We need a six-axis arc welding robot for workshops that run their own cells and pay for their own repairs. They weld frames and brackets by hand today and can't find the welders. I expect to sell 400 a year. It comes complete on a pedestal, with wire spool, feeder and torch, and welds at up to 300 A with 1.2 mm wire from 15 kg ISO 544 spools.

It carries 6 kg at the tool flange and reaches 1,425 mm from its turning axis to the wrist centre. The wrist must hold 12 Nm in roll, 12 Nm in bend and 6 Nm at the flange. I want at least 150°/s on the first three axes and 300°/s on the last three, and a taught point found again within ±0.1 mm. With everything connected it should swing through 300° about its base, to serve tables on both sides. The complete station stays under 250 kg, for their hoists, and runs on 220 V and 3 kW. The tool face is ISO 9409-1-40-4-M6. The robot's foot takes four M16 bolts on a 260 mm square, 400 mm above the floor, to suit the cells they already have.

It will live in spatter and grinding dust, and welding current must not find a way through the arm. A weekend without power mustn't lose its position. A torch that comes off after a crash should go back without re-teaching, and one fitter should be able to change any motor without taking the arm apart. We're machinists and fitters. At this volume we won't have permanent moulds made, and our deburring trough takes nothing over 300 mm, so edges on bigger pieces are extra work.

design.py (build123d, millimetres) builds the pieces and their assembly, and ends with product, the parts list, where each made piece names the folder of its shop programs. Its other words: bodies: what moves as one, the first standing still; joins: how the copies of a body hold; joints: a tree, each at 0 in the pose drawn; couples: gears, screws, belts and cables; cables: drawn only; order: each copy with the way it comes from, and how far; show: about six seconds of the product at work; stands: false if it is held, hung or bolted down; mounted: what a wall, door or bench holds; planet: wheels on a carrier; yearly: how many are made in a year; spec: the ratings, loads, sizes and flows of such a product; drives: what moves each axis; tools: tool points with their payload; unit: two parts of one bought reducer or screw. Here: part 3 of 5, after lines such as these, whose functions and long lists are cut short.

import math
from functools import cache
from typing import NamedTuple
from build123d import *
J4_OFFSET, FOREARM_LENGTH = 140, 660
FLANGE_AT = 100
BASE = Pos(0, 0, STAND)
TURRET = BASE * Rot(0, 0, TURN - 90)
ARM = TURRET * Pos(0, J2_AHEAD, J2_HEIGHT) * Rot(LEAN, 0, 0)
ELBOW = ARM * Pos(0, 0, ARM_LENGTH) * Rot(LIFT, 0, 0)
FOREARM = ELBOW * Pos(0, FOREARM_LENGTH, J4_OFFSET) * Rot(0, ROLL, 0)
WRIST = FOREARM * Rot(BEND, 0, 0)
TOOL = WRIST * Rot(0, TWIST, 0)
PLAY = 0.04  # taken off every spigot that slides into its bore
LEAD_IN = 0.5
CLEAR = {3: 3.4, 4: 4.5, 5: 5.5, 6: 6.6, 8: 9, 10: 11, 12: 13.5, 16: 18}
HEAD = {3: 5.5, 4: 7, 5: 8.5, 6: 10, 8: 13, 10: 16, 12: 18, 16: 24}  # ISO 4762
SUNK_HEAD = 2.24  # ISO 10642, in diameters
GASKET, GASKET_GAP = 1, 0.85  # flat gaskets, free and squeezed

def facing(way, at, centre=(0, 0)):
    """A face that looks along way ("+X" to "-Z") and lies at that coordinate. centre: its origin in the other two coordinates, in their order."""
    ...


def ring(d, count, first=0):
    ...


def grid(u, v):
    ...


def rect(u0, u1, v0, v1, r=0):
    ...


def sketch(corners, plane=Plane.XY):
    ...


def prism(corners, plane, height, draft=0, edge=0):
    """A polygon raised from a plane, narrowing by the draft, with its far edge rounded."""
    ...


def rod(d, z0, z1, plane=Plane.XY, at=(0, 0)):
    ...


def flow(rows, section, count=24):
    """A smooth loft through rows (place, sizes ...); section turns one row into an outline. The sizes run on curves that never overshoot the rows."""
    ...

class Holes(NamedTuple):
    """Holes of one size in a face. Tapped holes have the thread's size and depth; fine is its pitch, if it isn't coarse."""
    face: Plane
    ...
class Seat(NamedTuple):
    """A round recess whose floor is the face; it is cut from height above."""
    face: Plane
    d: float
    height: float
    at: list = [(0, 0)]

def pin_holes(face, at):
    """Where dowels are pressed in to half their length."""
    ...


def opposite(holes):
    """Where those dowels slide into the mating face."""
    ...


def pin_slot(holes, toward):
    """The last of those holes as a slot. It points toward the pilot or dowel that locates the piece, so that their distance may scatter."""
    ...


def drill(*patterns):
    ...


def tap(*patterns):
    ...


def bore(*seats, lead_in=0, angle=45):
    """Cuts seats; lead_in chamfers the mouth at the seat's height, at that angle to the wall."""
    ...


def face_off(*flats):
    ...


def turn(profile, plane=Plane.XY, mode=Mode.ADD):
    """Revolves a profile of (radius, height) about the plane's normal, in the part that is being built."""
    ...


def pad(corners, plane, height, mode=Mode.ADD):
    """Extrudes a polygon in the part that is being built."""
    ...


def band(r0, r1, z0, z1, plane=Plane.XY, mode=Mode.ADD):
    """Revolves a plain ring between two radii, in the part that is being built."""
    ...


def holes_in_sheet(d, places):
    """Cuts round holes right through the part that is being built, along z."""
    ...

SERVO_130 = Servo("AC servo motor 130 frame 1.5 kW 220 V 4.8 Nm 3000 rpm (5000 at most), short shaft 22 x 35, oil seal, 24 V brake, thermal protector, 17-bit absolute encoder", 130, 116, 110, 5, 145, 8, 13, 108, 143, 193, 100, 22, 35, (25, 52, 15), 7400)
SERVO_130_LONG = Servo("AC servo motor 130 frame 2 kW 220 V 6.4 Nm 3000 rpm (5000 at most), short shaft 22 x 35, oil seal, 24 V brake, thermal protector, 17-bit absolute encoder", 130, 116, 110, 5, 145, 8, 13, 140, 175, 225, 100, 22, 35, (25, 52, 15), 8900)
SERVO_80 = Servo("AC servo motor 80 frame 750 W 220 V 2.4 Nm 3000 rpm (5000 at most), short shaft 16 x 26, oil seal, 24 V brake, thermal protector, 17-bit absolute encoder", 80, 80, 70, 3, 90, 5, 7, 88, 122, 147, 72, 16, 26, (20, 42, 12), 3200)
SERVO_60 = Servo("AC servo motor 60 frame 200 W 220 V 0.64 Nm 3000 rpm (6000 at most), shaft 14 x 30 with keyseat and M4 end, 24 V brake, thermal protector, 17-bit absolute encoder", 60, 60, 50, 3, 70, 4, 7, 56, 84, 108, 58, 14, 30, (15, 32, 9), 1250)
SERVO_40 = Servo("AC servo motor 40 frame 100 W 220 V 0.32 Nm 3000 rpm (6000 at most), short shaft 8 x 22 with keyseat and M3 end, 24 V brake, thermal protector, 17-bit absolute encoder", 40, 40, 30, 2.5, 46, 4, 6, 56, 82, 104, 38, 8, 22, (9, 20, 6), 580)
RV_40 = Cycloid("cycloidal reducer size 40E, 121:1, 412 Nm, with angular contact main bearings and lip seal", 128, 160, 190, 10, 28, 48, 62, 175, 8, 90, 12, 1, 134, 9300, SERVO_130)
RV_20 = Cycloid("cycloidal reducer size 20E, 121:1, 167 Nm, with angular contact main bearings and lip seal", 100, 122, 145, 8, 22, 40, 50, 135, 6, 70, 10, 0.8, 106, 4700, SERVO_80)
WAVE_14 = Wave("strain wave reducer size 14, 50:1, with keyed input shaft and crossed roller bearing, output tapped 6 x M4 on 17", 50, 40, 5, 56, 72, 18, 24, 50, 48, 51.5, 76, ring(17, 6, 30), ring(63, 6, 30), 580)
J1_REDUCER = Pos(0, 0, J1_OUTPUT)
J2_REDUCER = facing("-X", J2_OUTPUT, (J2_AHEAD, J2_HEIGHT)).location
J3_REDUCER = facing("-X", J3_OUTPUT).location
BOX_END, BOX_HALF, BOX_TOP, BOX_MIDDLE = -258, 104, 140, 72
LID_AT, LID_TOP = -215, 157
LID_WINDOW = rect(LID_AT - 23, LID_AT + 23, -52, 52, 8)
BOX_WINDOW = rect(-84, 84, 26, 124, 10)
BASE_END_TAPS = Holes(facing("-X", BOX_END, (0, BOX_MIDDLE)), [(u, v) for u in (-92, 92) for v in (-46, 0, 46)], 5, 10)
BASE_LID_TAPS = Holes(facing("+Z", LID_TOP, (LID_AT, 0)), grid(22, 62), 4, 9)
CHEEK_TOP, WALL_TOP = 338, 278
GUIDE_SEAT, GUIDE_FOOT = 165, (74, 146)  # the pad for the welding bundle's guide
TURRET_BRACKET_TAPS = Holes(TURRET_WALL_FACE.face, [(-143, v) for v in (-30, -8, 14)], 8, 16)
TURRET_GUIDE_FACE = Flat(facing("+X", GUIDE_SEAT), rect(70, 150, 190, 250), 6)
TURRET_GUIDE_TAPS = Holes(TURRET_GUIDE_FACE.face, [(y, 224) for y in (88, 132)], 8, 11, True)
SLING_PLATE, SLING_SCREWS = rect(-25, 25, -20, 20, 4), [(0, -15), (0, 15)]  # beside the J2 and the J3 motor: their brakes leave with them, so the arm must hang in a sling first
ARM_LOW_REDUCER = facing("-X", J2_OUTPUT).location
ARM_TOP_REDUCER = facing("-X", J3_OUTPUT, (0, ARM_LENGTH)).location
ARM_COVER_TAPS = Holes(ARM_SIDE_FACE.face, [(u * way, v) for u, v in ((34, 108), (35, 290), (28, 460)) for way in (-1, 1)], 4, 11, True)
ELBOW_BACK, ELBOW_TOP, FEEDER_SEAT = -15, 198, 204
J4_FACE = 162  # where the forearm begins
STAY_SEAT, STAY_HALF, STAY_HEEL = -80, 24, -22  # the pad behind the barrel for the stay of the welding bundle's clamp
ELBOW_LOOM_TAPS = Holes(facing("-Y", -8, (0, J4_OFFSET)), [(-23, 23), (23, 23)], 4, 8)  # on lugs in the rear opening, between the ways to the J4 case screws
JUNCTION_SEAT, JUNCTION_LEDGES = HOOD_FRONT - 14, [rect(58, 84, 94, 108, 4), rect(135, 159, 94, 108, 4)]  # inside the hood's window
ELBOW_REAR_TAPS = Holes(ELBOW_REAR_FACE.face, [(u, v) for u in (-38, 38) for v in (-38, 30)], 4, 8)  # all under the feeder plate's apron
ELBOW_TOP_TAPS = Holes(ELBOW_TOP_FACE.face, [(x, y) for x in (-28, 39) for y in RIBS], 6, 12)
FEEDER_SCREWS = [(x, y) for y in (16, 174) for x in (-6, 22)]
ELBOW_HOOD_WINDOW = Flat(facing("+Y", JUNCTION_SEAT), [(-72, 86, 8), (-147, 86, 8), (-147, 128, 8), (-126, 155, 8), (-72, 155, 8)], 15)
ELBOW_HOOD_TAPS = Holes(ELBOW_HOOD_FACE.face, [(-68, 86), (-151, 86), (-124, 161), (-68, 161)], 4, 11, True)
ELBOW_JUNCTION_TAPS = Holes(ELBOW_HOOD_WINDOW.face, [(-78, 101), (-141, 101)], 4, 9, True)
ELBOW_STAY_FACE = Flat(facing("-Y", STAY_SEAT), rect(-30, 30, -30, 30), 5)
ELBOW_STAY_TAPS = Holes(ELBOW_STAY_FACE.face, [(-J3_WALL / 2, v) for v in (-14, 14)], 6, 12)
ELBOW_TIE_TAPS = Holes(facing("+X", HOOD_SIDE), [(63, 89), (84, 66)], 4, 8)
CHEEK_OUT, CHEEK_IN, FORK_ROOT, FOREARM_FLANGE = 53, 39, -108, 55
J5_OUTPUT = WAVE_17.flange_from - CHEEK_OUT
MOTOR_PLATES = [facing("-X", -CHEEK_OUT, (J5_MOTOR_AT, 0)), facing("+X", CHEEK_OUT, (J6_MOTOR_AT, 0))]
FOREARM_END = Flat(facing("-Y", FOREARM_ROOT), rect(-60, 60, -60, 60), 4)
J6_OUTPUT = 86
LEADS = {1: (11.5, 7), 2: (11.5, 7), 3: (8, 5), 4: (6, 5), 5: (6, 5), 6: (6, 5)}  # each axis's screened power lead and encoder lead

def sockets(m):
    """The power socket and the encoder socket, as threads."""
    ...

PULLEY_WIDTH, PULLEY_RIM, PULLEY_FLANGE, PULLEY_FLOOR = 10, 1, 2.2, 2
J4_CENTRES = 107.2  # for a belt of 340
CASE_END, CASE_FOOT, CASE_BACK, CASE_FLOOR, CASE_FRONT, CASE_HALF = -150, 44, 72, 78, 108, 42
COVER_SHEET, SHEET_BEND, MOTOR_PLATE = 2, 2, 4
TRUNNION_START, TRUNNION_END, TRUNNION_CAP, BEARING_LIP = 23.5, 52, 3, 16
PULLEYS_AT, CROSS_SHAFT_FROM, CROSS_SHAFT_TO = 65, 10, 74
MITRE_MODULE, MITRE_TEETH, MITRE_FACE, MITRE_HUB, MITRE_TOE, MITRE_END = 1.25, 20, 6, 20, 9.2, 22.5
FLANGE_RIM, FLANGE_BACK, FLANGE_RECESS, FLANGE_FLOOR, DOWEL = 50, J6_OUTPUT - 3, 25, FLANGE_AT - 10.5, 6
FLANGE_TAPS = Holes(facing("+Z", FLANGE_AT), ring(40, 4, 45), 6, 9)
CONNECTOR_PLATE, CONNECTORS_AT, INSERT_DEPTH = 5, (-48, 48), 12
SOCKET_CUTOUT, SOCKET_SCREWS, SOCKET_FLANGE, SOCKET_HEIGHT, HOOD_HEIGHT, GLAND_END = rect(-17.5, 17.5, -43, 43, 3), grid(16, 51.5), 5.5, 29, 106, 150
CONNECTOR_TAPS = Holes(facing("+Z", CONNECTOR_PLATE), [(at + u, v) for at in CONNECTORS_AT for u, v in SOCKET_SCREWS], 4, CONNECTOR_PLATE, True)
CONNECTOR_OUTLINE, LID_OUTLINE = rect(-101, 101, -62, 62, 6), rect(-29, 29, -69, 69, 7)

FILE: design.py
HOOD_OUTLINE = [(-62, 80, 6), (-157, 80, 6), (-157, 131, 10), (-130, 167, 6), (-62, 167, 6)]


class Gasket(NamedTuple):
    """Under each cover over connectors or the board; the other covers go on with liquid sealant"""
    corners: list
    window: list
    screws: Holes

    @property
    def hole(self):
        return self.screws.d + 0.2


CONNECTOR_GASKET = Gasket(CONNECTOR_OUTLINE, [(u, v - BOX_MIDDLE, r) for u, v, r in BOX_WINDOW], BASE_END_TAPS)
LID_GASKET = Gasket(LID_OUTLINE, [(u - LID_AT, v, r) for u, v, r in LID_WINDOW], BASE_LID_TAPS)
HOOD_GASKET = Gasket(HOOD_OUTLINE, ELBOW_HOOD_WINDOW.corners, ELBOW_HOOD_TAPS)


def gasket(g):
    with BuildPart() as sheet:
        pad(g.corners, Plane.XY, GASKET)
        pad(g.window, Plane.XY, GASKET, Mode.SUBTRACT)
        holes_in_sheet(g.hole, g.screws.at)
    return sheet.part


def make_connector_gasket():
    return gasket(CONNECTOR_GASKET)


def make_lid_gasket():
    return gasket(LID_GASKET)


def make_hood_gasket():
    return gasket(HOOD_GASKET)


def make_connector_plate():
    with BuildPart() as plate:
        pad(CONNECTOR_OUTLINE, Plane.XY, CONNECTOR_PLATE)
        for at in CONNECTORS_AT:
            pad(SOCKET_CUTOUT, Plane.XY.shift_origin((at, 0, 0)), CONNECTOR_PLATE, Mode.SUBTRACT)
        holes_in_sheet(CLEAR[5], BASE_END_TAPS.at)
        tap(CONNECTOR_TAPS)
    return plate.part


@cache
def connector_socket():
    """The bulkhead housing with its insert and its two latches."""
    with BuildPart() as socket:
        pad(rect(-21.5, 21.5, -57, 57, 4), Plane.XY, SOCKET_FLANGE)
        pad(rect(-21.5, 21.5, -46.5, 46.5, 5), Plane.XY, SOCKET_HEIGHT)
        pad(rect(-16, 16, -40, 40, 2), Plane.XY.offset(-INSERT_DEPTH), INSERT_DEPTH + SOCKET_HEIGHT + 10)
        for way in (-1, 1):
            for x in (-24, 21.5):
                pad([(way * 20, 10, 3), (way * 34, 10, 3), (way * 53, 26, 2), (way * 53, 36, 2), (way * 24, 41, 3)], facing("+X", x), 2.5)
            add([rod(8, x, x + 5, Plane.YZ, at) for x in (-26.5, 21.5) for at in ((way * 27, 16), (way * 28, 35))])
        drill(Holes(facing("+Z", SOCKET_FLANGE), SOCKET_SCREWS, CLEAR[4], SOCKET_FLANGE))
    return socket.part


@cache
def connector_hood():
    with BuildPart() as hood:
        add(prism(rect(-21.4, 21.4, -46.5, 46.5, 5), Plane.XY.offset(SOCKET_HEIGHT), HOOD_HEIGHT - SOCKET_HEIGHT, 1.5, 4))
        pad(rect(-16.05, 16.05, -40.05, 40.05, 2), Plane.XY.offset(SOCKET_HEIGHT), 10.5, Mode.SUBTRACT)
    return hood.part


@cache
def connector_gland():
    with BuildPart() as gland:
        pad(ring(44, 6, 30), Plane.XY.offset(HOOD_HEIGHT), 7)
        band(0, 17, HOOD_HEIGHT, HOOD_HEIGHT + 18)
        pad(ring(44, 6, 30), Plane.XY.offset(HOOD_HEIGHT + 16), 16)
        turn([(0, HOOD_HEIGHT + 20), (17, HOOD_HEIGHT + 20), (17, GLAND_END, 6), (0, GLAND_END)])
    return gland.part


BOARD_LENGTH, BOARD_WIDTH, BOARD_THICK, STANDOFF = 98, 42, 1.6, 8
BOARD_OUTLINE = rect(-BOARD_WIDTH / 2, BOARD_WIDTH / 2, -BOARD_LENGTH / 2, BOARD_LENGTH / 2, 4)
BOARD_SCREWS, BOARD_SOCKET, STANDOFF_HOLE = grid(17, 45), -36, 4.2
CELL_HOLDERS = [(-9.5, -17), (9.5, -17)]  # the plus pins of two Keystone 2460 holders


def make_battery_lid():
    with BuildPart() as lid:
        pad(LID_OUTLINE, Plane.XY, COVER_SHEET)
        holes_in_sheet(CLEAR[4], BASE_LID_TAPS.at)
        holes_in_sheet(STANDOFF_HOLE, BOARD_SCREWS)
    return lid.part


def make_backup_board():
    """Keeps the six encoders' turn counts while the controller is off; it hangs under the lid, parts down."""
    with BuildPart() as board:
        pad(BOARD_OUTLINE, Plane.XY, BOARD_THICK)
        holes_in_sheet(3.2, BOARD_SCREWS)
        holes_in_sheet(2.6, [(x + u, y + v) for x, y in CELL_HOLDERS for u, v in ((-6, 2.75), (6, 49.25))])
    return board.part


ARM_COVER_OUTLINE = [(-46, 98, 8), (46, 98, 8), (37, 470, 8), (-37, 470, 8)]


def make_arm_cover():
    with BuildPart() as cover:
        pad(ARM_COVER_OUTLINE, Plane.XY, COVER_SHEET)
        holes_in_sheet(CLEAR[4], ARM_COVER_TAPS.at)
    return cover.part


REAR_GROMMET_AT, REAR_GROMMET_HOLE = (-8, -16), 28


def make_rear_cover():
    with BuildPart() as cover:
        pad(rect(-50, 50, -46, 43, 6), Plane.XY, COVER_SHEET)
        holes_in_sheet(CLEAR[4], ELBOW_REAR_TAPS.at)
        holes_in_sheet(REAR_GROMMET_HOLE, [REAR_GROMMET_AT])
    return cover.part


class Inline(NamedTuple):
    """A crimp housing of 6 poles: across and deep, how far its socket hangs below the shelf's top, and how far its plug stands above it."""
    width: int
    depth: float
    below: int
    above: int

    @property
    def cutout(self):
        return self.width + 0.3, self.depth + 3.5


# The junction of J3 to J6, in the elbow's frame: a shelf that is screwed into the hood bare, and stays there. The trunks' sockets snap into it from below and the motors' plugs
# go in from above, by hand through the window, the rear row first; the leads stay inside
HEAVY_INLINE, POWER_INLINE, ENCODER_INLINE, INLINE_MOUTH = Inline(18, 13, 13, 21), Inline(10, 7.5, 9, 18), Inline(8, 7.5, 9, 18), 8  # 5.7, 3 and 2 mm pitch
JUNCTION_SIDES, JUNCTION_EAR, JUNCTION_BOTTOM, JUNCTION_SHELF, JUNCTION_END, JUNCTION_FRONT = (73, 146), 10, 96, 113, 91, 131
JUNCTION_ROOT, JUNCTION_KNEE = JUNCTION_SEAT - SHEET_BEND, JUNCTION_SHELF - COVER_SHEET - SHEET_BEND
POWER_ROW, ENCODER_ROW = 103, 122
# By axis, and 0 for power or 1 for the encoder: the housing and its place.
JUNCTION = {(3, 0): (HEAVY_INLINE, (88, POWER_ROW)), **{(4 + k, 0): (POWER_INLINE, (107 + 14 * k, POWER_ROW)) for k in range(3)}, **{(3 + k, 1): (ENCODER_INLINE, (93 + 11 * k, ENCODER_ROW)) for k in range(4)}}
HOOD_EARTH = (-96, 96)


def junction_shelf(ear_end, r=0):
    """The shelf's outline: a tongue between two ears that end at ear_end, each beside a relief."""
    left, right = JUNCTION_SIDES
    relief = JUNCTION_ROOT - COVER_SHEET
    side = [(0, JUNCTION_END, 3), (0, ear_end, r), (JUNCTION_EAR, ear_end, r), (JUNCTION_EAR, relief, 0.8), (JUNCTION_EAR + COVER_SHEET, relief, 0.8), (JUNCTION_EAR + COVER_SHEET, JUNCTION_FRONT, 2)]
    return [(left + u, y, radius) for u, y, radius in side] + [(right - u, y, radius) for u, y, radius in side[::-1]]


def junction_cutouts():
    return [rect(x - u / 2, x + u / 2, y - v / 2, y + v / 2) for housing, (x, y) in JUNCTION.values() for u, v in [housing.cutout]]


def make_junction_bracket():
    with BuildPart() as bracket:
        pad(junction_shelf(JUNCTION_ROOT), facing("+Z", JUNCTION_SHELF), -COVER_SHEET)
        for left in (JUNCTION_SIDES[0], JUNCTION_SIDES[1] - JUNCTION_EAR):
            right = left + JUNCTION_EAR
            revolve(sketch(rect(left, right, JUNCTION_SHELF - COVER_SHEET, JUNCTION_SHELF), facing("-Y", JUNCTION_ROOT)), Axis((0, JUNCTION_ROOT, JUNCTION_KNEE), (-1, 0, 0)), 90)
            pad([(left, JUNCTION_BOTTOM, 3), (right, JUNCTION_BOTTOM, 3), (right, JUNCTION_KNEE), (left, JUNCTION_KNEE)], facing("-Y", JUNCTION_SEAT), -COVER_SHEET)
        for cutout in junction_cutouts():
            pad(cutout, facing("+Z", JUNCTION_SHELF), -COVER_SHEET, Mode.SUBTRACT)
        drill(Holes(ELBOW_JUNCTION_TAPS.face.offset(COVER_SHEET), ELBOW_JUNCTION_TAPS.at, CLEAR[4], COVER_SHEET))
    return bracket.part


@cache
def inline_socket(housing):
    """It snaps up into the shelf, whose top is z = 0, by two barbed ears."""
    half, side, ear = housing.width / 2, housing.depth / 2, housing.cutout[1] / 2 - 0.05
    with BuildPart() as socket:
        pad(rect(-half, half, -side, side), Plane.XY.offset(-housing.below), housing.below + INLINE_MOUTH)
        pad(rect(-half - 1, half + 1, -ear - 1, ear + 1), Plane.XY.offset(-COVER_SHEET), -1.5)
        for way in (-1, 1):
            barb = [(ear - 0.8, -1.5), (ear, -1.5), (ear, 0.1), (ear + 0.4, 0.1), (ear, 3), (ear, INLINE_MOUTH), (side, INLINE_MOUTH), (side, INLINE_MOUTH - 1), (ear - 0.8, INLINE_MOUTH - 1)]
            pad([(way * y, z) for y, z in barb], facing("+X", -2), 4)
        pad(rect(1 - half, half - 1, 1 - side, side - 1), Plane.XY.offset(INLINE_MOUTH), -7, Mode.SUBTRACT)
    return socket.part


@cache
def inline_plug(housing):
    half, side = housing.width / 2, housing.depth / 2
    with BuildPart() as plug:
        pad(rect(-half, half, -side, side), Plane.XY.offset(INLINE_MOUTH), housing.above - INLINE_MOUTH)
        pad(rect(1.05 - half, half - 1.05, 1.05 - side, side - 1.05), Plane.XY.offset(INLINE_MOUTH), -6.5)
    return plug.part


def make_hood_cover():
    with BuildPart() as cover:
        pad(HOOD_OUTLINE, Plane.XY, COVER_SHEET)
        holes_in_sheet(CLEAR[4], ELBOW_HOOD_TAPS.at)
        holes_in_sheet(CLEAR[5], [HOOD_EARTH])
    return cover.part


@cache
def sling_plate():
    with BuildPart() as plate:
        pad(SLING_PLATE, Plane.XY, COVER_SHEET)
        holes_in_sheet(CLEAR[4], SLING_SCREWS)
    return plate.part


TIE_PLATE, TIE_EYES = [(58, 105, 3), (102, 57, 3), (94, 50, 3), (72, 55, 6), (40, 90, 3)], [(58, 78), (72, 63)]  # the harness's sleeve is tied to it


def make_tie_plate():
    with BuildPart() as plate:
        pad(TIE_PLATE, Plane.XY, COVER_SHEET)
        holes_in_sheet(CLEAR[4], ELBOW_TIE_TAPS.at)
        holes_in_sheet(4, TIE_EYES)
    return plate.part

LARGE_LEADS, SMALL_LEADS, SLEEVE_D = 7, 4.5, 28  # half of the distance between four leads in a grommet; the sleeve over the trunks
TRUNK_D, EARTH_D, WELDING_CABLE_D, BUNDLE_D = 12, 4, 16, 54
TAIL_D = {8: 6, 6: 5, 5: 4}  # the cores of a lead of that size, in a thin sleeve in place of its jacket
HOOD_LEADS = [(TRUNK_D, (-6.5, 0)), (TRUNK_D, (6.5, 0)), (EARTH_D, (0, 9))]


def four_leads(axis, apart):
    """Where the leads of an axis and of the next lie side by side: axis, 0 for power or 1 for the encoder, diameter, place."""
    return [(axis + k // 2, k % 2, LEADS[axis + k // 2][k % 2], at) for k, at in enumerate(grid(apart, apart))]


def grommet(hole, wall, collar, leads, lip=False):
    """A split grommet with a hole for each lead. z = 0 is the outer face of the wall: it is pressed in, and has a lip behind sheet."""
    r = hole / 2 + 0.2
    end = [(r, -wall), (r + 2, -wall), (r, -wall - 2.5), (0, -wall - 2.5)] if lip else [(r, 1 - wall), (r - 0.7, -wall), (0, -wall)]
    with BuildPart() as plug:
        turn([(0, collar), (r + 4, collar, 1.5), (r + 4, 0), (r, 0), *end])
        for *_, d, at in leads:
            holes_in_sheet(d, [at])
    return plug.part


LUG_THICK, LUG_END = 1, 18


@cache
def earth_lug():
    """A crimped ring terminal; its lead leaves along +x."""
    with BuildPart() as lug:
        pad(rect(-5, 9, -5, 5, 4), Plane.XY, LUG_THICK)
        band(0, 2.5, 8, LUG_END, facing("+X", 0, (0, 2.6)))
        holes_in_sheet(CLEAR[5], [(0, 0)])
    return lug.part


LOOM_CLIP, TRUNK_CLIP, WRIST_LOOM_D, CLIP_TAB = 35, 25, 16, 2


def clip_centre(bore_d):
    return bore_d / 2 + 8, 0, bore_d / 2 + CLIP_TAB


@cache
def p_clip(bore_d):
    """Its screw is on the z axis, the cables run along y."""
    (x, _, z), half = clip_centre(bore_d), 6
    with BuildPart() as clip:
        pad(rect(-half, x, -half, half), Plane.XY, CLIP_TAB)
        band(bore_d / 2, bore_d / 2 + 1.5, -half, half, facing("+Y", 0, (x, z)))
        holes_in_sheet(CLEAR[5], [(0, 0)])
    return clip.part


# The wrist's loom twists with J4 in a braided sleeve between two clips: one in the forearm, and one that this bracket holds on the axis behind the guide tube
LOOM_CLIP_AT, LOOM_HALF, LOOM_TOP = (-clip_centre(WRIST_LOOM_D)[0], 62), 28, J4_OFFSET + 28
LOOM_SHELF, LOOM_ROOT = J4_OFFSET + clip_centre(WRIST_LOOM_D)[2], ELBOW_LOOM_TAPS.face.origin.Y + SHEET_BEND
LOOM_KNEE = LOOM_SHELF + COVER_SHEET + SHEET_BEND
LOOM_LEAF = [(LOOM_HALF, LOOM_ROOT), (LOOM_HALF, 6, 4), (4, 30, 10), (4, 69, 4), (-LOOM_HALF, 69, 4), (-LOOM_HALF, LOOM_ROOT)]


def make_loom_bracket():
    with BuildPart() as bracket:
        pad(LOOM_LEAF, facing("+Z", LOOM_SHELF), COVER_SHEET)
        revolve(sketch(rect(-LOOM_HALF, LOOM_HALF, LOOM_SHELF, LOOM_SHELF + COVER_SHEET), facing("-Y", LOOM_ROOT)), Axis((0, LOOM_ROOT, LOOM_KNEE), (-1, 0, 0)), 90)
        pad([(-LOOM_HALF, LOOM_KNEE), (LOOM_HALF, LOOM_KNEE), (LOOM_HALF, LOOM_TOP, 5), (-LOOM_HALF, LOOM_TOP, 5)], facing("-Y", LOOM_ROOT - SHEET_BEND), COVER_SHEET)
        drill(Holes(ELBOW_LOOM_TAPS.face.offset(COVER_SHEET), ELBOW_LOOM_TAPS.at, CLEAR[4], COVER_SHEET), Holes(facing("+Z", LOOM_SHELF + COVER_SHEET), [LOOM_CLIP_AT], CLEAR[5], COVER_SHEET))
    return bracket.part


# A clamp on a stay behind the elbow grips the welding bundle's mouth, and takes its weight and its drag off the three leads. In the elbow's frame.
CLAMP_AT, CLAMP_TILT = (56, -150, -12), 35
CLAMP_BORE, CLAMP_D, CLAMP_RIB, CLAMP_HALF, CLAMP_FOOT, CLAMP_EAR, CLAMP_SLIT = BUNDLE_D - 1, 60, 3, 27, 34, 11, 2
CLAMP = Pos(*CLAMP_AT) * Rot(-CLAMP_TILT, 0, 0)
CLAMP_FOOT_TAPS = Holes(facing("-X", -CLAMP_FOOT), [(-23, 0), (23, 0)], 6, 11)
CLAMP_EAR_HOLE = Holes(facing("+X", CLAMP_EAR), [(-39, 0)], CLEAR[6], CLAMP_EAR, True)
CLAMP_EAR_TAP = Holes(facing("+X", -CLAMP_SLIT / 2), CLAMP_EAR_HOLE.at, 6, CLAMP_EAR - CLAMP_SLIT / 2, True)
STAY_SHEET, STAY_BEND, STAY_FACE = 6, 8, CLAMP_AT[0] - CLAMP_FOOT
STAY_ROOT, STAY_KNEE = STAY_SEAT - STAY_SHEET - STAY_BEND, STAY_FACE - STAY_SHEET - STAY_BEND
STAY_LEAF = [(STAY_ROOT, STAY_HALF), (-158, STAY_HALF, 20), (-182, 0, 10), (-134, -42, 12), (-114, -STAY_HALF, 10), (STAY_ROOT, -STAY_HALF)]
STAY_HOLES = Holes(facing("+X", STAY_FACE), [tuple((CLAMP * place).position)[1:] for place in CLAMP_FOOT_TAPS.places()], CLEAR[6], STAY_SHEET, True)


def make_bundle_stay():
    with BuildPart() as stay:
        pad(STAY_LEAF, STAY_HOLES.face, -STAY_SHEET)
        revolve(sketch(rect(STAY_FACE - STAY_SHEET, STAY_FACE, -STAY_HALF, STAY_HALF), facing("-Y", STAY_ROOT)), Axis((STAY_KNEE, STAY_ROOT, 0), (0, 0, 1)), 90)
        pad([(STAY_HEEL, -STAY_HALF, 4), (STAY_KNEE, -STAY_HALF), (STAY_KNEE, STAY_HALF), (STAY_HEEL, STAY_HALF, 4)], ELBOW_STAY_FACE.face, STAY_SHEET)
        drill(STAY_HOLES, Holes(ELBOW_STAY_FACE.face.offset(STAY_SHEET), ELBOW_STAY_TAPS.at, CLEAR[6], STAY_SHEET))
    return stay.part


def bundle_clamp():
    """Two ribbed shells on a hinge, which a screw draws shut; z runs up the bundle."""
    r = CLAMP_D / 2
    with BuildPart() as clamp:
        band(0, r, -CLAMP_HALF, CLAMP_HALF)
        for z in (-CLAMP_HALF, -4, CLAMP_HALF - 8):
            turn([(0, z), (r + CLAMP_RIB, z, 2), (r + CLAMP_RIB, z + 8, 2), (0, z + 8)])
        pad(rect(-29, 29, -9, 9, 3), CLAMP_FOOT_TAPS.face, -CLAMP_FOOT + 4)
        pad(rect(-46, -25, -9, 9, 4), CLAMP_EAR_HOLE.face, -2 * CLAMP_EAR)
        add(rod(7, -16, 16, at=(0, r)))
        turn([(0, -CLAMP_HALF), (CLAMP_BORE / 2 + 2, -CLAMP_HALF), (CLAMP_BORE / 2, 5 - CLAMP_HALF), (CLAMP_BORE / 2, CLAMP_HALF - 5), (CLAMP_BORE / 2 + 2, CLAMP_HALF), (0, CLAMP_HALF)], mode=Mode.SUBTRACT)
        pad(rect(-CLAMP_D, 0, -CLAMP_HALF, CLAMP_HALF), CLAMP_EAR_TAP.face, CLAMP_SLIT, Mode.SUBTRACT)
        drill(CLAMP_EAR_HOLE)
        tap(CLAMP_FOOT_TAPS, CLAMP_EAR_TAP)
    return clamp.part


# The welding bundle slides in a guide on the turret's cheek, ahead of the harness's sleeve, and draws what J2 and J3 ask for from its slack on the floor
GUIDE_SHEET, GUIDE_BEND, GUIDE_BOTTOM, GUIDE_TOP, GUIDE_AT, GUIDE_HOLE, GUIDE_BORE = 6, 8, 210, 256, (224, 215), 70, 58
GUIDE_ROOT, GUIDE_KNEE = GUIDE_SEAT + GUIDE_SHEET + GUIDE_BEND, GUIDE_TOP - GUIDE_SHEET - GUIDE_BEND
GUIDE_LEAF = [(GUIDE_ROOT, GUIDE_FOOT[0]), (225, GUIDE_FOOT[0], 30), (271, 190, 60), (271, 262, 46), (177, 262, 46), (177, 190, 30), (206, 166, 8), (206, GUIDE_FOOT[1], 8), (GUIDE_ROOT, GUIDE_FOOT[1])]


def make_bundle_guide():
    rear, front = GUIDE_FOOT
    with BuildPart() as guide:
        pad(GUIDE_LEAF, facing("+Z", GUIDE_TOP), -GUIDE_SHEET)
        revolve(sketch(rect(rear, front, GUIDE_TOP - GUIDE_SHEET, GUIDE_TOP), facing("+X", GUIDE_ROOT)), Axis((GUIDE_ROOT, 0, GUIDE_KNEE), (0, -1, 0)), 90)
        pad([(rear, GUIDE_BOTTOM, 5), (front, GUIDE_BOTTOM, 5), (front, GUIDE_KNEE), (rear, GUIDE_KNEE)], TURRET_GUIDE_FACE.face, GUIDE_SHEET)
        drill(Holes(facing("+Z", GUIDE_TOP), [GUIDE_AT], GUIDE_HOLE, GUIDE_SHEET), Holes(TURRET_GUIDE_FACE.face.offset(GUIDE_SHEET), TURRET_GUIDE_TAPS.at, CLEAR[8], GUIDE_SHEET))
    return guide.part


# The stops are screw heads with a polyurethane sleeve stretched over them; both are renewed after a crash
STOP_SLEEVE, ELBOW_STOP_SLEEVE = (HEAD[16] - 0.4, 34, 12), (HEAD[12] - 0.4, 28, 12)
EYE_STUD = Holes(Plane.XY, [(0, 0)], 10, 16)


@cache
def eye_bolt():
    with BuildPart() as eye:
        turn([(0, -EYE_STUD.depth), (5, -EYE_STUD.depth), (5, 0), (12.5, 0), (12.5, 3), (7, 9), (0, 9)])
        with Locations(Plane.XZ.shift_origin((0, 0, 22.5))):
            Torus(17.5, 4.9)
    return eye.part


# ---------------------------------------------------------------- spool, in the turret's frame
BRACKET_SHEET, BRACKET_BEND, BRACKET_FACE = 8, 10, -294
BRACKET_ROOT, BRACKET_REAR, BRACKET_FRONT = BRACKET_FACE + BRACKET_SHEET + BRACKET_BEND, -58, 28
BRACKET_FOOT = [(BRACKET_ROOT, BRACKET_REAR), (-128, BRACKET_REAR, 6), (-128, BRACKET_FRONT, 6), (BRACKET_ROOT, BRACKET_FRONT)]
SPOOL_AT, POST_AT, POST_TILT, POST_SCREWS = (-160, 470), (-285, 676), 7, 18
BEND_TOP = WALL_TOP + BRACKET_SHEET + BRACKET_BEND
BRACKET_ARM = [(BRACKET_FRONT, BEND_TOP), (BRACKET_FRONT, 342, 30), (-77, 467, 60), (-196, 584, 100), (-274, 700, 12), (-308, 682, 12), (-246, 571, 100), (-221, 475, 60), (-121, 366, 60), (BRACKET_REAR, BEND_TOP + 14, 20), (BRACKET_REAR, BEND_TOP)]
SPINDLE_FLANGE = 7
SPINDLE_TAPS = Holes(facing("-Z", 0), ring(68, 2), 6, SPINDLE_FLANGE, True)  # a screw on each side of the nut takes the drag's torque
BRACKET_EYES = [(SPOOL_AT, 16.5), *(((y + u, z + v), CLEAR[6]) for (y, z), places in ((SPOOL_AT, SPINDLE_TAPS.at), (POST_AT, ring(POST_SCREWS, 2, POST_TILT))) for u, v in places)]
SPOOL_AXIS = facing("-X", BRACKET_FACE, SPOOL_AT)
SPOOL_D, SPOOL_FROM, SPOOL_WIDTH, SPOOL_CORE, SPOOL_CHEEK, COIL_D = 275, 14, 103, 110, 7, 200
SPOOL_BORE, HUB_D = 50.5, 50  # the least bore of an ISO 544 spool, and the hub that takes it
SPINDLE_STUD = Holes(facing("+Z", -BRACKET_SHEET), [(0, 0)], 16, 25)
POST_D, POST_LENGTH, WIRE_GUIDE_AT, WIRE_HOLE = 32, 110, 90, 3
POST_TAPS = Holes(facing("-Z", 0), ring(POST_SCREWS, 2), 6, 19)
POST_SOCKET = Holes(facing("+Y", POST_D / 2 - 2, (0, WIRE_GUIDE_AT)), [(0, 0)], 12, POST_D - 2, True)
POST_SPOT = Seat(POST_SOCKET.face, 22, 3)
POST = [(0, 0), (POST_D / 2, 0), (POST_D / 2, POST_LENGTH - 1.5), (POST_D / 2 - 1.5, POST_LENGTH), (0, POST_LENGTH)]


def make_spool_bracket():
    with BuildPart() as bracket:
        pad(BRACKET_FOOT, facing("+Z", WALL_TOP), BRACKET_SHEET)
        revolve(sketch(rect(BRACKET_REAR, BRACKET_FRONT, WALL_TOP, WALL_TOP + BRACKET_SHEET), facing("+X", BRACKET_ROOT)), Axis((BRACKET_ROOT, 0, BEND_TOP), (0, 1, 0)), 90)
        pad(BRACKET_ARM, facing("+X", BRACKET_FACE), BRACKET_SHEET)
        drill(Holes(facing("+Z", WALL_TOP + BRACKET_SHEET), TURRET_BRACKET_TAPS.at, CLEAR[8], BRACKET_SHEET),
              *[Holes(facing("+X", BRACKET_FACE + BRACKET_SHEET), [at], d, BRACKET_SHEET) for at, d in BRACKET_EYES])
    return bracket.part


def make_guide_post():
    with BuildPart() as post:
        turn(POST)
        bore(POST_SPOT)
        tap(POST_TAPS, POST_SOCKET)
    return post.part


def hub_spindle():
    end = SPOOL_FROM + SPOOL_WIDTH
    with BuildPart() as spindle:  # its head presses the drag washer
        turn([(0, -BRACKET_SHEET - SPINDLE_STUD.depth), (8, -BRACKET_SHEET - SPINDLE_STUD.depth), (8, 0), (42, 0), (42, SPINDLE_FLANGE), (10, SPINDLE_FLANGE),
              (10, end + 14), (16, end + 14), (16, end + 22, 2), (0, end + 22)])
        tap(SPINDLE_TAPS)
    return spindle.part


HUB_THREAD = Holes(facing("+Z", SPOOL_FROM + SPOOL_WIDTH + 13), [(0, 0)], HUB_D, 13)
DRIVE_PIN = (44.5, 0)  # where the spool has its hole


def hub_drum():
    end = SPOOL_FROM + SPOOL_WIDTH
    with BuildPart() as drum:
        turn([(10.05, SPINDLE_FLANGE), (55, SPINDLE_FLANGE), (55, SPOOL_FROM), (HUB_D / 2, SPOOL_FROM), (HUB_D / 2, end + 14), (10.05, end + 14)])
        add(rod(9, SPOOL_FROM, SPOOL_FROM + 12, at=DRIVE_PIN))
    return drum.part


def hub_nut():
    with BuildPart() as collar:
        band(HUB_D / 2, 42, 0, 5)
        band(HUB_D / 2, 34, 0, HUB_THREAD.depth)
        with BuildSketch(Plane.XY.offset(5)):
            with PolarLocations(35, 6):
                RectangleRounded(10, 8, 2)
        extrude(amount=8)
    return collar.part


def spool_reel():
    with BuildPart() as reel:
        band(SPOOL_CORE / 2 - 4, SPOOL_CORE / 2, 0, SPOOL_WIDTH)
        band(SPOOL_BORE / 2, SPOOL_BORE / 2 + 4, 0, SPOOL_WIDTH)
        for side in (Plane.XY, facing("-Z", SPOOL_WIDTH)):
            band(SPOOL_BORE / 2, SPOOL_D / 2, SPOOL_CHEEK - 3, SPOOL_CHEEK, side)
            band(SPOOL_D / 2 - 3, SPOOL_D / 2, 0, SPOOL_CHEEK, side)
            with BuildSketch(side):
                with PolarLocations((SPOOL_CORE + SPOOL_D - 5) / 4, 36):
                    Rectangle((SPOOL_D - SPOOL_CORE) / 2, 2.5)
            extrude(amount=SPOOL_CHEEK - 2)
        add(rod(10, 0, SPOOL_CHEEK, at=DRIVE_PIN), mode=Mode.SUBTRACT)
    return reel.part


SLEEVE_STUD, SLEEVE_LENGTH = Holes(Plane.XY, [(0, 0)], 12, 24), 240


@cache
def conduit_end():
    """The nipple and the rubber sleeve at each end of the wire conduit."""
    with BuildPart() as end:
        turn([(1.5, -SLEEVE_STUD.depth), (6, -SLEEVE_STUD.depth), (6, 0), (10, 0), (10, 4), (17, 4, 2), (17, 88), (14.5, 90), (14.5, 94), (16, 96), (14, 150), (9, SLEEVE_LENGTH), (1.5, SLEEVE_LENGTH)])
    return end.part


# ---------------------------------------------------------------- wire feeder, in the elbow's frame
FEEDER_SHEET, FEEDER_BEND = 6, 8
DECK = FEEDER_SEAT + FEEDER_SHEET
TAB_FROM, TAB_TO, TAB_FACE, TAB_TOP = 62, 135, 184, 256
TAB_ROOT = TAB_FACE - FEEDER_SHEET - FEEDER_BEND
APRON_FACE, APRON_BOTTOM, DECK_LEFT = -27, 184, -38
APRON_ROOT = APRON_FACE + FEEDER_SHEET + FEEDER_BEND
FEEDER_DECK = [(DECK_LEFT, APRON_ROOT), (TAB_TO, APRON_ROOT), (TAB_TO, TAB_ROOT), (TAB_FROM, TAB_ROOT), (TAB_FROM, 160, 3), (TAB_FROM - 10, 160, 3), (TAB_FROM - 10, TAB_FACE, 4), (DECK_LEFT, TAB_FACE, 6)]
FEEDER_APRON = [(DECK_LEFT, APRON_BOTTOM, 6), (TAB_TO, APRON_BOTTOM, 6), (TAB_TO, FEEDER_SEAT - FEEDER_BEND), (DECK_LEFT, FEEDER_SEAT - FEEDER_BEND)]
FEEDER_TAB = [(TAB_FROM, DECK + FEEDER_BEND), (TAB_TO, DECK + FEEDER_BEND), (TAB_TO, TAB_TOP, 14), (TAB_FROM, TAB_TOP, 14)]
FEEDER_TAPS = Holes(facing("+Z", DECK), FEEDER_SCREWS, 6, FEEDER_SHEET, True)
TERMINAL_TAPS = Holes(FEEDER_TAPS.face, [(124, 104), (124, 146)], 4, FEEDER_SHEET, True)
CABLE_CLIP_TAP = Holes(FEEDER_TAPS.face, [(88, 150)], 5, FEEDER_SHEET, True)  # the welding cable hangs on a clip under the deck
DECK_HOLES = Holes(FEEDER_TAPS.face, ELBOW_TOP_TAPS.at, CLEAR[6], FEEDER_SHEET, True)  # countersunk, and covered by the pad
TIE_HOLES = [(124, 8), (124, 74)]
VALVE_AT, VALVE_HOLE = (95, 235), 12.5
# The feeder is at welding voltage: a pad that stands out 10 and more round its foot and four bushes keep it off the robot.
FEEDER_PAD, FEEDER_FOOT, BUSH_D, BUSH_FLANGE, TERMINAL_FOOT = 3, 8, 8, 3, 5
PAD_OUTLINE = rect(DECK_LEFT, 47, -3, 193, 5)
PAD_HOLES = Holes(facing("+Z", FEEDER_PAD), FEEDER_SCREWS, BUSH_D + 0.2, FEEDER_PAD, True)
FOOT_HOLES = Holes(facing("+Z", DECK + FEEDER_PAD + FEEDER_FOOT), FEEDER_SCREWS, PAD_HOLES.d, FEEDER_FOOT, True)
DRUM_AXIS = facing("+X", 0, (98, 287))
WIRE_LINE, WIRE = (-59, 284), 1.2
ROLL_D, ROLL_AT = 40, 108
ROLL_AXIS = facing("-X", WIRE_LINE[0], (ROLL_AT, WIRE_LINE[1] - (ROLL_D + WIRE) / 2))
INLET = Holes(facing("-Y", 28, WIRE_LINE), [(0, 0)], 12, 26)
OUTLET = Holes(facing("+Y", 196, WIRE_LINE), [(0, 0)], 16, 18)
ROD_AXIS = facing("+Y", 0, (WIRE_LINE[0], 349))
ROD_THREAD = Holes(ROD_AXIS.offset(186), [(0, 0)], 10, 14)
DRUM_TAPS = Holes(DRUM_AXIS.offset(24), ring(142, 4, 45), 4, 9)


def make_feeder_plate():
    with BuildPart() as plate:
        pad(FEEDER_DECK, facing("+Z", FEEDER_SEAT), FEEDER_SHEET)
        revolve(sketch(rect(TAB_FROM, TAB_TO, FEEDER_SEAT, DECK), facing("-Y", TAB_ROOT)), Axis((0, TAB_ROOT, DECK + FEEDER_BEND), (1, 0, 0)), 90)
        pad(FEEDER_TAB, facing("-Y", TAB_FACE), FEEDER_SHEET)
        revolve(sketch(rect(DECK_LEFT, TAB_TO, FEEDER_SEAT, DECK), facing("-Y", APRON_ROOT)), Axis((0, APRON_ROOT, FEEDER_SEAT - FEEDER_BEND), (1, 0, 0)), 90)
        pad(FEEDER_APRON, facing("-Y", APRON_FACE + FEEDER_SHEET), FEEDER_SHEET)
        drill(Holes(FEEDER_TAPS.face, TIE_HOLES, CLEAR[6], FEEDER_SHEET), Holes(facing("-Y", TAB_FACE - FEEDER_SHEET), [VALVE_AT], VALVE_HOLE, FEEDER_SHEET))
        with Locations(*DECK_HOLES.places()):
            CounterSinkHole(DECK_HOLES.d / 2, SUNK_HEAD * ELBOW_TOP_TAPS.d / 2, FEEDER_SHEET, 90)
        tap(FEEDER_TAPS, TERMINAL_TAPS, CABLE_CLIP_TAP)
    return plate.part


def make_feeder_pad():
    with BuildPart() as slab:
        pad(PAD_OUTLINE, Plane.XY, FEEDER_PAD)
        drill(PAD_HOLES)
    return slab.part


@cache
def insulating_bush():
    with BuildPart() as bush:
        band(3.1, 7, 0, BUSH_FLANGE)
        band(3.1, BUSH_D / 2, 1 - FEEDER_FOOT - FEEDER_PAD, 0)
    return bush.part


def feeder_housing():
    """Foot, gear drum, feed plate and wire guides, with the pressure arm, its roll, and the link and rod that press it on the wire."""
    x, z = WIRE_LINE
    with BuildPart() as housing:
        pad(rect(-16, 32, 7, 183, 5), FOOT_HOLES.face, -FEEDER_FOOT)
        pad([(44, DECK + 6), (152, DECK + 6), (140, 246), (56, 246)], facing("+X", -10), 28)
        turn([(0, -35), (68, -35, 5), (68, 17), (71, 17, 1), (71, 24), (0, 24)], DRUM_AXIS)
        add([rod(13, 9, 24, DRUM_AXIS, at) for at in DRUM_TAPS.at])
        pad([(28, 262, 6), (70, 230, 10), (150, 230, 10), (196, 262, 6), (196, 312, 6), (176, 334, 6), (44, 334, 6), (28, 312, 6)], facing("+X", -47), 13)
        pad(rect(x - 13, -46, z - 13, z + 13, 4), facing("-Y", 62), 34)
        pad(rect(x - 16, -46, z - 16, z + 16, 4), facing("-Y", 196), 42)
        pad(rect(x - 11, -46, 304, 320, 3), facing("-Y", 56), 20)
        pad([(40, 318), (52, 318), (70, 342, 4), (70, 358, 5), (54, 358, 5), (40, 336, 4)], facing("+X", x - 9), 18)
        add([rod(ROD_THREAD.d, 62, 186, ROD_AXIS), rod(10, -15, 11, facing("+X", x, (62, 349))), rod(30, -7, 8, facing("+X", x, (ROLL_AT, z + 15 + WIRE / 2)))])
        pad([(ROLL_AT - 14, z + 8, 5), (ROLL_AT + 14, z + 8, 5), (150, 320, 6), (172, 336), (172, 360, 4), (158, 360, 4), (140, 338, 6), (ROLL_AT - 14, z + 34, 5)], facing("+X", x + 7), 6)
        pad(rect(x - 11, x + 11, 338, 360, 4), facing("-Y", 172), 12)
        band(0, 6.03, -60, 0, ROLL_AXIS, Mode.SUBTRACT)
        band(0, 24, -58, -40, ROLL_AXIS, Mode.SUBTRACT)
        drill(FOOT_HOLES, Holes(INLET.face, [(0, 0)], WIRE_HOLE, 170))
        tap(INLET, OUTLET, DRUM_TAPS)
    return housing.part


def feeder_motor():
    with BuildPart() as cap:
        turn([(0, 24), (66, 24), (66, 28), (61, 29), (60, 41, 4), (33, 42), (30, 50, 2), (17, 50), (15, 55, 2), (0, 55)], DRUM_AXIS)
        add([rod(7, 40, 44.5, DRUM_AXIS, at) for at in ring(94, 6, 15)] + [rod(13, 24, 27, DRUM_AXIS, at) for at in DRUM_TAPS.at])
        drill(Holes(DRUM_AXIS.offset(27), DRUM_TAPS.at, CLEAR[4], 3))
    return cap.part


def feed_roll():
    """The roll on its shaft, with the gear inside the drum."""
    with BuildPart() as roll:
        turn([(0, -57.9), (23, -57.9), (23, -40.1), (6, -40.1), (6, -7), (ROLL_D / 2, -7), (ROLL_D / 2, 7), (9, 7), (9, 11), (13, 11, 1), (13, 19, 2), (0, 19)])
    return roll.part


def pressure_knob():
    with BuildPart() as knob:
        turn([(5, 172), (11, 172), (11, 180), (15, 184), (16, 240, 3), (0, 240), (0, 190), (5, 190)], ROD_AXIS)
        with BuildSketch(ROD_AXIS.offset(200)):
            with PolarLocations(17.5, 8):
                Circle(3.5)
        extrude(amount=42, mode=Mode.SUBTRACT)
    return knob.part


PLUG_LENGTH, RELIEF_END = 34, 190


def torch_plug():
    """The brass end of the torch's cable; it takes the welding current and the gas."""
    with BuildPart() as plug:
        turn([(1.5, -16), (8, -16), (8, 0), (19, 0), (19, PLUG_LENGTH), (1.5, PLUG_LENGTH)])
        pad(ring(50, 6), Plane.XY.offset(4), 18)
        band(0, 1.5, 0, PLUG_LENGTH, mode=Mode.SUBTRACT)
    return plug.part


RELIEF_PATH = [(0, PLUG_LENGTH, 22), (5, 60, 23), (11, 100, 26), (11, 140, 26), (6, RELIEF_END, 20)]  # rise, length, radius


def torch_relief():
    with BuildPart() as relief:
        add(flow([(z, up, r) for up, z, r in RELIEF_PATH], lambda z, up, r: Wire.make_circle(r, Plane((0, up, z))), 9))
    return relief.part


VALVE_STUD = Holes(facing("+Y", FEEDER_SHEET + 12), [(0, 0)], 12, 12)


def gas_valve():
    """z is up; the origin lies on the tab's rear face."""
    with BuildPart() as valve:
        pad(rect(-12, 12, -12, 12, 3), facing("-Y", 0), 28)
        turn([(0, -42), (8, -42), (8, -28), (6, -28), (6, FEEDER_SHEET + 12), (4, FEEDER_SHEET + 12), (4, 21), (5.5, 21), (5.5, 30), (0, 30)], facing("+Y", 0))
        turn([(0, 10), (13, 12, 2), (13, 44, 2), (4, 44), (4, 49), (0, 49)], facing("-X", 0, (-15, 2)))
        add(rod(8, 15, 31, facing("-Y", 0, (-29, 2))))  # the grip of its lead
    return valve.part


TERMINAL_WAYS, TERMINAL_PITCH, TERMINAL_MIDDLE = 5, 6.35, 125  # on each of two decks
BARRIERS = [TERMINAL_MIDDLE + (k - TERMINAL_WAYS / 2) * TERMINAL_PITCH for k in range(TERMINAL_WAYS + 1)]
SENSOR_WAY = BARRIERS[-1] - TERMINAL_PITCH / 2


def terminal_block():
    with BuildPart() as block:
        pad(rect(116, 132, 99, 151, 2), facing("+Z", DECK), TERMINAL_FOOT)
        pad(rect(116, 132, BARRIERS[0], BARRIERS[-1]), facing("+Z", DECK), 11)
        pad(rect(124, 132, BARRIERS[0], BARRIERS[-1]), facing("+Z", DECK), 17)
        for y in BARRIERS:
            pad(rect(116, 132, y - 0.7, y + 0.7), facing("+Z", DECK), 19)
        drill(Holes(facing("+Z", DECK + TERMINAL_FOOT), TERMINAL_TAPS.at, CLEAR[4], TERMINAL_FOOT))
    return block.part


# ---------------------------------------------------------------- torch and its mount: z along J6 from the wrist centre, y toward the torch
MOUNT_D, INSULATOR_END, SENSOR_FLANGE, SENSOR_END, SENSOR_PILOT = 76, 122, 8, 212, 20
INSULATOR_SINKS = Seat(facing("+Z", FLANGE_AT + 11), 13, INSULATOR_END - FLANGE_AT - 11, FLANGE_TAPS.at)
INSULATOR_HOLES = Holes(INSULATOR_SINKS.face, FLANGE_TAPS.at, CLEAR[6], INSULATOR_END - FLANGE_AT - INSULATOR_SINKS.height, True)
INSULATOR_DOWEL = Holes(facing("-Z", FLANGE_AT), [(0, -20)], DOWEL, 7)
INSULATOR_TAPS = Holes(facing("+Z", INSULATOR_END), ring(64, 4), 5, 14)
INSULATOR = [(0, FLANGE_AT - 3), ((FLANGE_RECESS - PLAY) / 2 - LEAD_IN, FLANGE_AT - 3), ((FLANGE_RECESS - PLAY) / 2, FLANGE_AT - 3 + LEAD_IN), ((FLANGE_RECESS - PLAY) / 2, FLANGE_AT), (MOUNT_D / 2 - 1, FLANGE_AT),
             (MOUNT_D / 2, FLANGE_AT + 1), (MOUNT_D / 2, INSULATOR_END), (SENSOR_PILOT / 2 + LEAD_IN, INSULATOR_END), (SENSOR_PILOT / 2, INSULATOR_END - LEAD_IN), (SENSOR_PILOT / 2, INSULATOR_END - 3), (0, INSULATOR_END - 3)]
SENSOR_TAPS = Holes(facing("+Z", SENSOR_END), grid(13, 13), 5, 11)
TORCH_OFFSET, TORCH_D, TORCH_FROM, TORCH_TO = 100, 36, 100, 326
NECK_D, NECK_FROM, NECK_BEND, NECK_ANGLE, NOZZLE_D, NOZZLE_LENGTH, STICK_OUT = 19, 345, 230, 24, 23, 86, 12
NOZZLE_AT = Pos(0, TORCH_OFFSET - NECK_BEND, NECK_FROM) * Rot(NECK_ANGLE, 0, 0) * Pos(0, NECK_BEND, 0)
MOUNT_HALF, MOUNT_WALL, SHELF, COLLAR_FROM, COLLAR_TO = 22, 12, 48, 250, 292
SHELF_TOP = SHELF + MOUNT_WALL
MOUNT_SIDE = [(-MOUNT_HALF, SENSOR_END), (SHELF_TOP, SENSOR_END, 10), (SHELF_TOP, COLLAR_TO + 4), (SHELF, COLLAR_TO + 4), (SHELF, SENSOR_END + MOUNT_WALL, 6), (-MOUNT_HALF, SENSOR_END + MOUNT_WALL)]
MOUNT_HOLES = Holes(facing("-Z", SENSOR_END), SENSOR_TAPS.at, CLEAR[5], MOUNT_WALL, True)
MOUNT_PILOT = Seat(facing("-Z", SENSOR_END + 3), SENSOR_PILOT, 3)
COLLAR_SCREWS = (COLLAR_FROM + 10, COLLAR_TO - 10)
SHELF_HOLES = Holes(facing("+Y", SHELF_TOP), [(0, z) for z in COLLAR_SCREWS], CLEAR[8], MOUNT_WALL, True)
COLLAR_FOOT_TAPS = Holes(facing("-Y", SHELF_TOP), SHELF_HOLES.at, 8, 15)
COLLAR_HALF, EAR, EAR_HALF, SLIT = 25, 34, 12, 2
COLLAR_END = [(-14, SHELF_TOP), (14, SHELF_TOP), (14, TORCH_OFFSET - 22, 6), (COLLAR_HALF, TORCH_OFFSET - 11, 2), (COLLAR_HALF, TORCH_OFFSET + 11, 2), (11, TORCH_OFFSET + COLLAR_HALF, 2), (-11, TORCH_OFFSET + COLLAR_HALF, 2),
              (-20, TORCH_OFFSET + EAR_HALF, 6), (-EAR - 2, TORCH_OFFSET + EAR_HALF, 2), (-EAR - 2, TORCH_OFFSET - EAR_HALF, 2), (-24, TORCH_OFFSET - EAR_HALF, 6), (-14, TORCH_OFFSET - 22, 6)]
EAR_HOLES = Holes(facing("+Y", TORCH_OFFSET + EAR_HALF), [(EAR - 5, z) for z in COLLAR_SCREWS], CLEAR[5], EAR_HALF, True)
EAR_TAPS = Holes(facing("+Y", TORCH_OFFSET - SLIT / 2), EAR_HOLES.at, 5, EAR_HALF - SLIT / 2, True)
TORCH_SEAT = Seat(facing("+Z", COLLAR_FROM, (0, TORCH_OFFSET)), TORCH_D, COLLAR_TO - COLLAR_FROM)
# Dowels clock each joint from the flange to the torch, so that the wire's tip comes back to its place
INSULATOR_PIN = pin_holes(INSULATOR_TAPS.face, [(20, 0)])
SENSOR_PIN = pin_holes(SENSOR_TAPS.face, [(0, 22)])
SHELF_PINS = pin_holes(SHELF_HOLES.face, [(-9.5, COLLAR_FROM + 4), (9.5, COLLAR_TO - 4)])
INDEX_AT = (8, TORCH_OFFSET - 24)
INDEX_PIN = pin_holes(facing("+Z", COLLAR_TO), [INDEX_AT])
TORCH_PINS = [INSULATOR_PIN, SENSOR_PIN, SHELF_PINS, INDEX_PIN]
MOUNT_PIN_SLOT = pin_slot(opposite(SENSOR_PIN), MOUNT_PILOT.at[0])
COLLAR_PIN_HOLE = opposite(SHELF_PINS._replace(at=SHELF_PINS.at[:1]))
COLLAR_PIN_SLOT = pin_slot(opposite(SHELF_PINS), COLLAR_PIN_HOLE.at[0])


def make_insulator():
    with BuildPart() as disc:
        turn(INSULATOR)
        bore(INSULATOR_SINKS)
        drill(INSULATOR_HOLES, INSULATOR_DOWEL, INSULATOR_PIN)
        tap(INSULATOR_TAPS)
    return disc.part


def shock_sensor():
    pilot, r = (SENSOR_PILOT - PLAY) / 2, MOUNT_D / 2
    bellows = [point for z in (190, 197) for point in ((30, z), (35, z + 3.5, 1))]
    with BuildPart() as sensor:
        turn([(0, INSULATOR_END - 2), (pilot, INSULATOR_END - 2), (pilot, INSULATOR_END), (r, INSULATOR_END), (r, 188, 3), (30, 189), *bellows, (30, 204), (31, 205), (31, SENSOR_END), (pilot, SENSOR_END), (pilot, SENSOR_END + 2), (0, SENSOR_END + 2)])
        with BuildSketch(Plane.XY.offset(INSULATOR_END + SENSOR_FLANGE)):
            with PolarLocations(37, 4):
                SlotCenterToCenter(10, 11)
        extrude(amount=SENSOR_END - INSULATOR_END - SENSOR_FLANGE, mode=Mode.SUBTRACT)
        add(rod(9, 30, 46, facing("+X", 0, (0, 150)).rotated((0, 0, 45))))  # the socket of its lead
        drill(Holes(facing("+Z", INSULATOR_END + SENSOR_FLANGE), INSULATOR_TAPS.at, CLEAR[5], SENSOR_FLANGE), opposite(INSULATOR_PIN), SENSOR_PIN)
        tap(SENSOR_TAPS)
    return sensor.part


def make_torch_bracket():
    with BuildPart() as bracket:
        pad(MOUNT_SIDE, facing("+X", -MOUNT_HALF), 2 * MOUNT_HALF)
        bore(MOUNT_PILOT, lead_in=LEAD_IN)
        drill(MOUNT_HOLES, SHELF_HOLES, SHELF_PINS)
        face_off(MOUNT_PIN_SLOT)
    return bracket.part


def make_torch_collar():
    with BuildPart() as collar:
        pad(COLLAR_END, Plane.XY.offset(COLLAR_FROM), COLLAR_TO - COLLAR_FROM)
        bore(TORCH_SEAT, lead_in=LEAD_IN)
        pad(rect(-EAR - 5, 0, TORCH_OFFSET - SLIT / 2, TORCH_OFFSET + SLIT / 2), Plane.XY.offset(COLLAR_FROM), COLLAR_TO - COLLAR_FROM, Mode.SUBTRACT)
        drill(EAR_HOLES, COLLAR_PIN_HOLE, INDEX_PIN)
        face_off(COLLAR_PIN_SLOT)
        tap(EAR_TAPS, COLLAR_FOOT_TAPS)
    return collar.part


def torch_body():
    r = (TORCH_D - PLAY) / 2
    seams = [point for z in (180, 232) for point in ((r, z), (r - 1, z + 1), (r - 1, z + 4), (r, z + 5))]
    with BuildPart() as body:
        turn([(0, TORCH_FROM), (r, TORCH_FROM, 2), *seams, (r, COLLAR_TO), (r + 3, COLLAR_TO, 1),
              (r + 3, TORCH_TO - 14, 3), (13, TORCH_TO - 8), (12, TORCH_TO), (0, TORCH_TO)], facing("+Z", 0, (0, TORCH_OFFSET)))
        pad(rect(INDEX_AT[0] - 5, INDEX_AT[0] + 5, INDEX_AT[1] - 5, INDEX_AT[1] + 14, 4), INDEX_PIN.face, 8)  # its index lug
        drill(opposite(INDEX_PIN))
    return body.part


def torch_neck():
    with BuildPart() as neck:
        add(rod(NECK_D, TORCH_TO, NECK_FROM, at=(0, TORCH_OFFSET)))
        with BuildSketch(facing("+Z", NECK_FROM, (0, TORCH_OFFSET))):
            Circle(NECK_D / 2)
        revolve(axis=Axis((0, TORCH_OFFSET - NECK_BEND, NECK_FROM), (1, 0, 0)), revolution_arc=NECK_ANGLE)
    return neck.part


def torch_nozzle():
    r = NOZZLE_D / 2
    with BuildPart() as nozzle:
        turn([(7, 0), (r, 0), (r, 16), (r - 0.8, 17), (r, 18), (r, NOZZLE_LENGTH - 22), (r - 2.5, NOZZLE_LENGTH), (r - 4, NOZZLE_LENGTH), (r - 2, NOZZLE_LENGTH - 22), (r - 2, 24), (7, 24)])
    return nozzle.part


def contact_tip():
    """The gas diffuser, the tip and the wire that stands out of it."""
    with BuildPart() as tip:
        turn([(0, 0), (7, 0), (7, 46), (4, 50), (4, NOZZLE_LENGTH - 6), (2.5, NOZZLE_LENGTH - 1), (WIRE / 2, NOZZLE_LENGTH - 1), (WIRE / 2, NOZZLE_LENGTH + STICK_OUT), (0, NOZZLE_LENGTH + STICK_OUT)])
    return tip.part


# ---------------------------------------------------------------- where everything lies
FLIP = Rot(180, 0, 0)


def on(frame, holes, above=0):
    return [frame * place for place in holes.places(above)]


def spin(degrees):
    return Rot(0, 0, degrees)


def lift(z):
    return Pos(0, 0, z)


# The cycloidal reducers, J1 to J3: as the case sees them, and as the carrier does.
CASES = [TURRET * J1_REDUCER, TURRET * J2_REDUCER, ELBOW * J3_REDUCER]
CARRIERS = [BASE * J1_REDUCER, ARM * ARM_LOW_REDUCER, ARM * ARM_TOP_REDUCER]
CYCLOIDS = [RV_40, RV_40, RV_20]
J4_UNIT = ELBOW * facing("-Y", J4_FACE, (0, J4_OFFSET)).location
J4_OUT = FOREARM * FOREARM_END.face.location
J4_IN = J4_UNIT * spin(180)
J5_UNIT = FOREARM * facing("-X", J5_OUTPUT).location
J5_OUT = WRIST * facing("-X", J5_OUTPUT).location * spin(180)
J6_UNIT = WRIST * facing("-Y", J6_OUTPUT).location
J6_OUT = TOOL * facing("-Y", J6_OUTPUT).location
ACROSS_WRIST = WRIST * facing("+X", 0).location
CROSS = ACROSS_WRIST * spin(180 / MITRE_TEETH)
MITRES = [CROSS, J6_UNIT * lift(J6_OUTPUT) * FLIP]
MOUNT = TOOL * facing("+Y", 0).location

BELT_CASE = ELBOW * lift(J4_OFFSET)
PLATES = [FOREARM * face.location for face in MOTOR_PLATES]
FOREARM_COVERS = [FOREARM * Plane((way * CHEEK_OUT, 0, 0), (0, 1, 0), (way, 0, 0)).location for way in (-1, 1)]

# The motors, J1 to J6: the housing with its sockets on +x, the rotor, and which way each lead leaves its plug.
SERVOS = [SERVO_130, SERVO_130_LONG, SERVO_80, SERVO_60, SERVO_40, SERVO_40]
MOTORS = [*(case * lift(rv.motor_at) * FLIP * spin(a) for case, rv, a in zip(CASES, CYCLOIDS, (90, 0, 90))), BELT_CASE * facing("+Y", CASE_BACK, (-J4_CENTRES, 0)).location * spin(-90), *PLATES]
ROTORS = [*(carrier * lift(rv.motor_at) * FLIP for carrier, rv in zip(CARRIERS, CYCLOIDS)), MOTORS[3] * spin(90), *PLATES]
PLUGS = [[place * spin(a) for place in on(motor, sockets(m))] for motor, m, a in zip(MOTORS, SERVOS, (32, 0, 130, -160, 0, 0))]
PINIONS = [rotor * lift(rv.motor.shaft_length) for rotor, rv in zip(ROTORS, CYCLOIDS)]

# The pulleys of a belt turn their flanges to opposite sides.
MOTOR_PULLEY_AT = PULLEYS_AT + PULLEY_WIDTH - CHEEK_OUT
WRIST_PULLEYS = [J5_UNIT * lift(PULLEYS_AT + J5_OUTPUT), ROTORS[4] * lift(MOTOR_PULLEY_AT) * FLIP, CROSS * lift(PULLEYS_AT), ROTORS[5] * lift(MOTOR_PULLEY_AT) * FLIP]
J4_BELT_AT = 83
J4_PULLEYS = [J4_IN * lift(J4_FACE - J4_BELT_AT - PULLEY_WIDTH), ROTORS[3] * lift(J4_BELT_AT - CASE_BACK)]
SHAFT_SPACERS = [ROTORS[4], CROSS * lift(TRUNNION_END), ROTORS[5], J6_UNIT * lift(WAVE_14.shoulder)]
DRIVE_SPACERS = [ROTORS[3], J4_PULLEYS[1] * lift(PULLEY_WIDTH)]
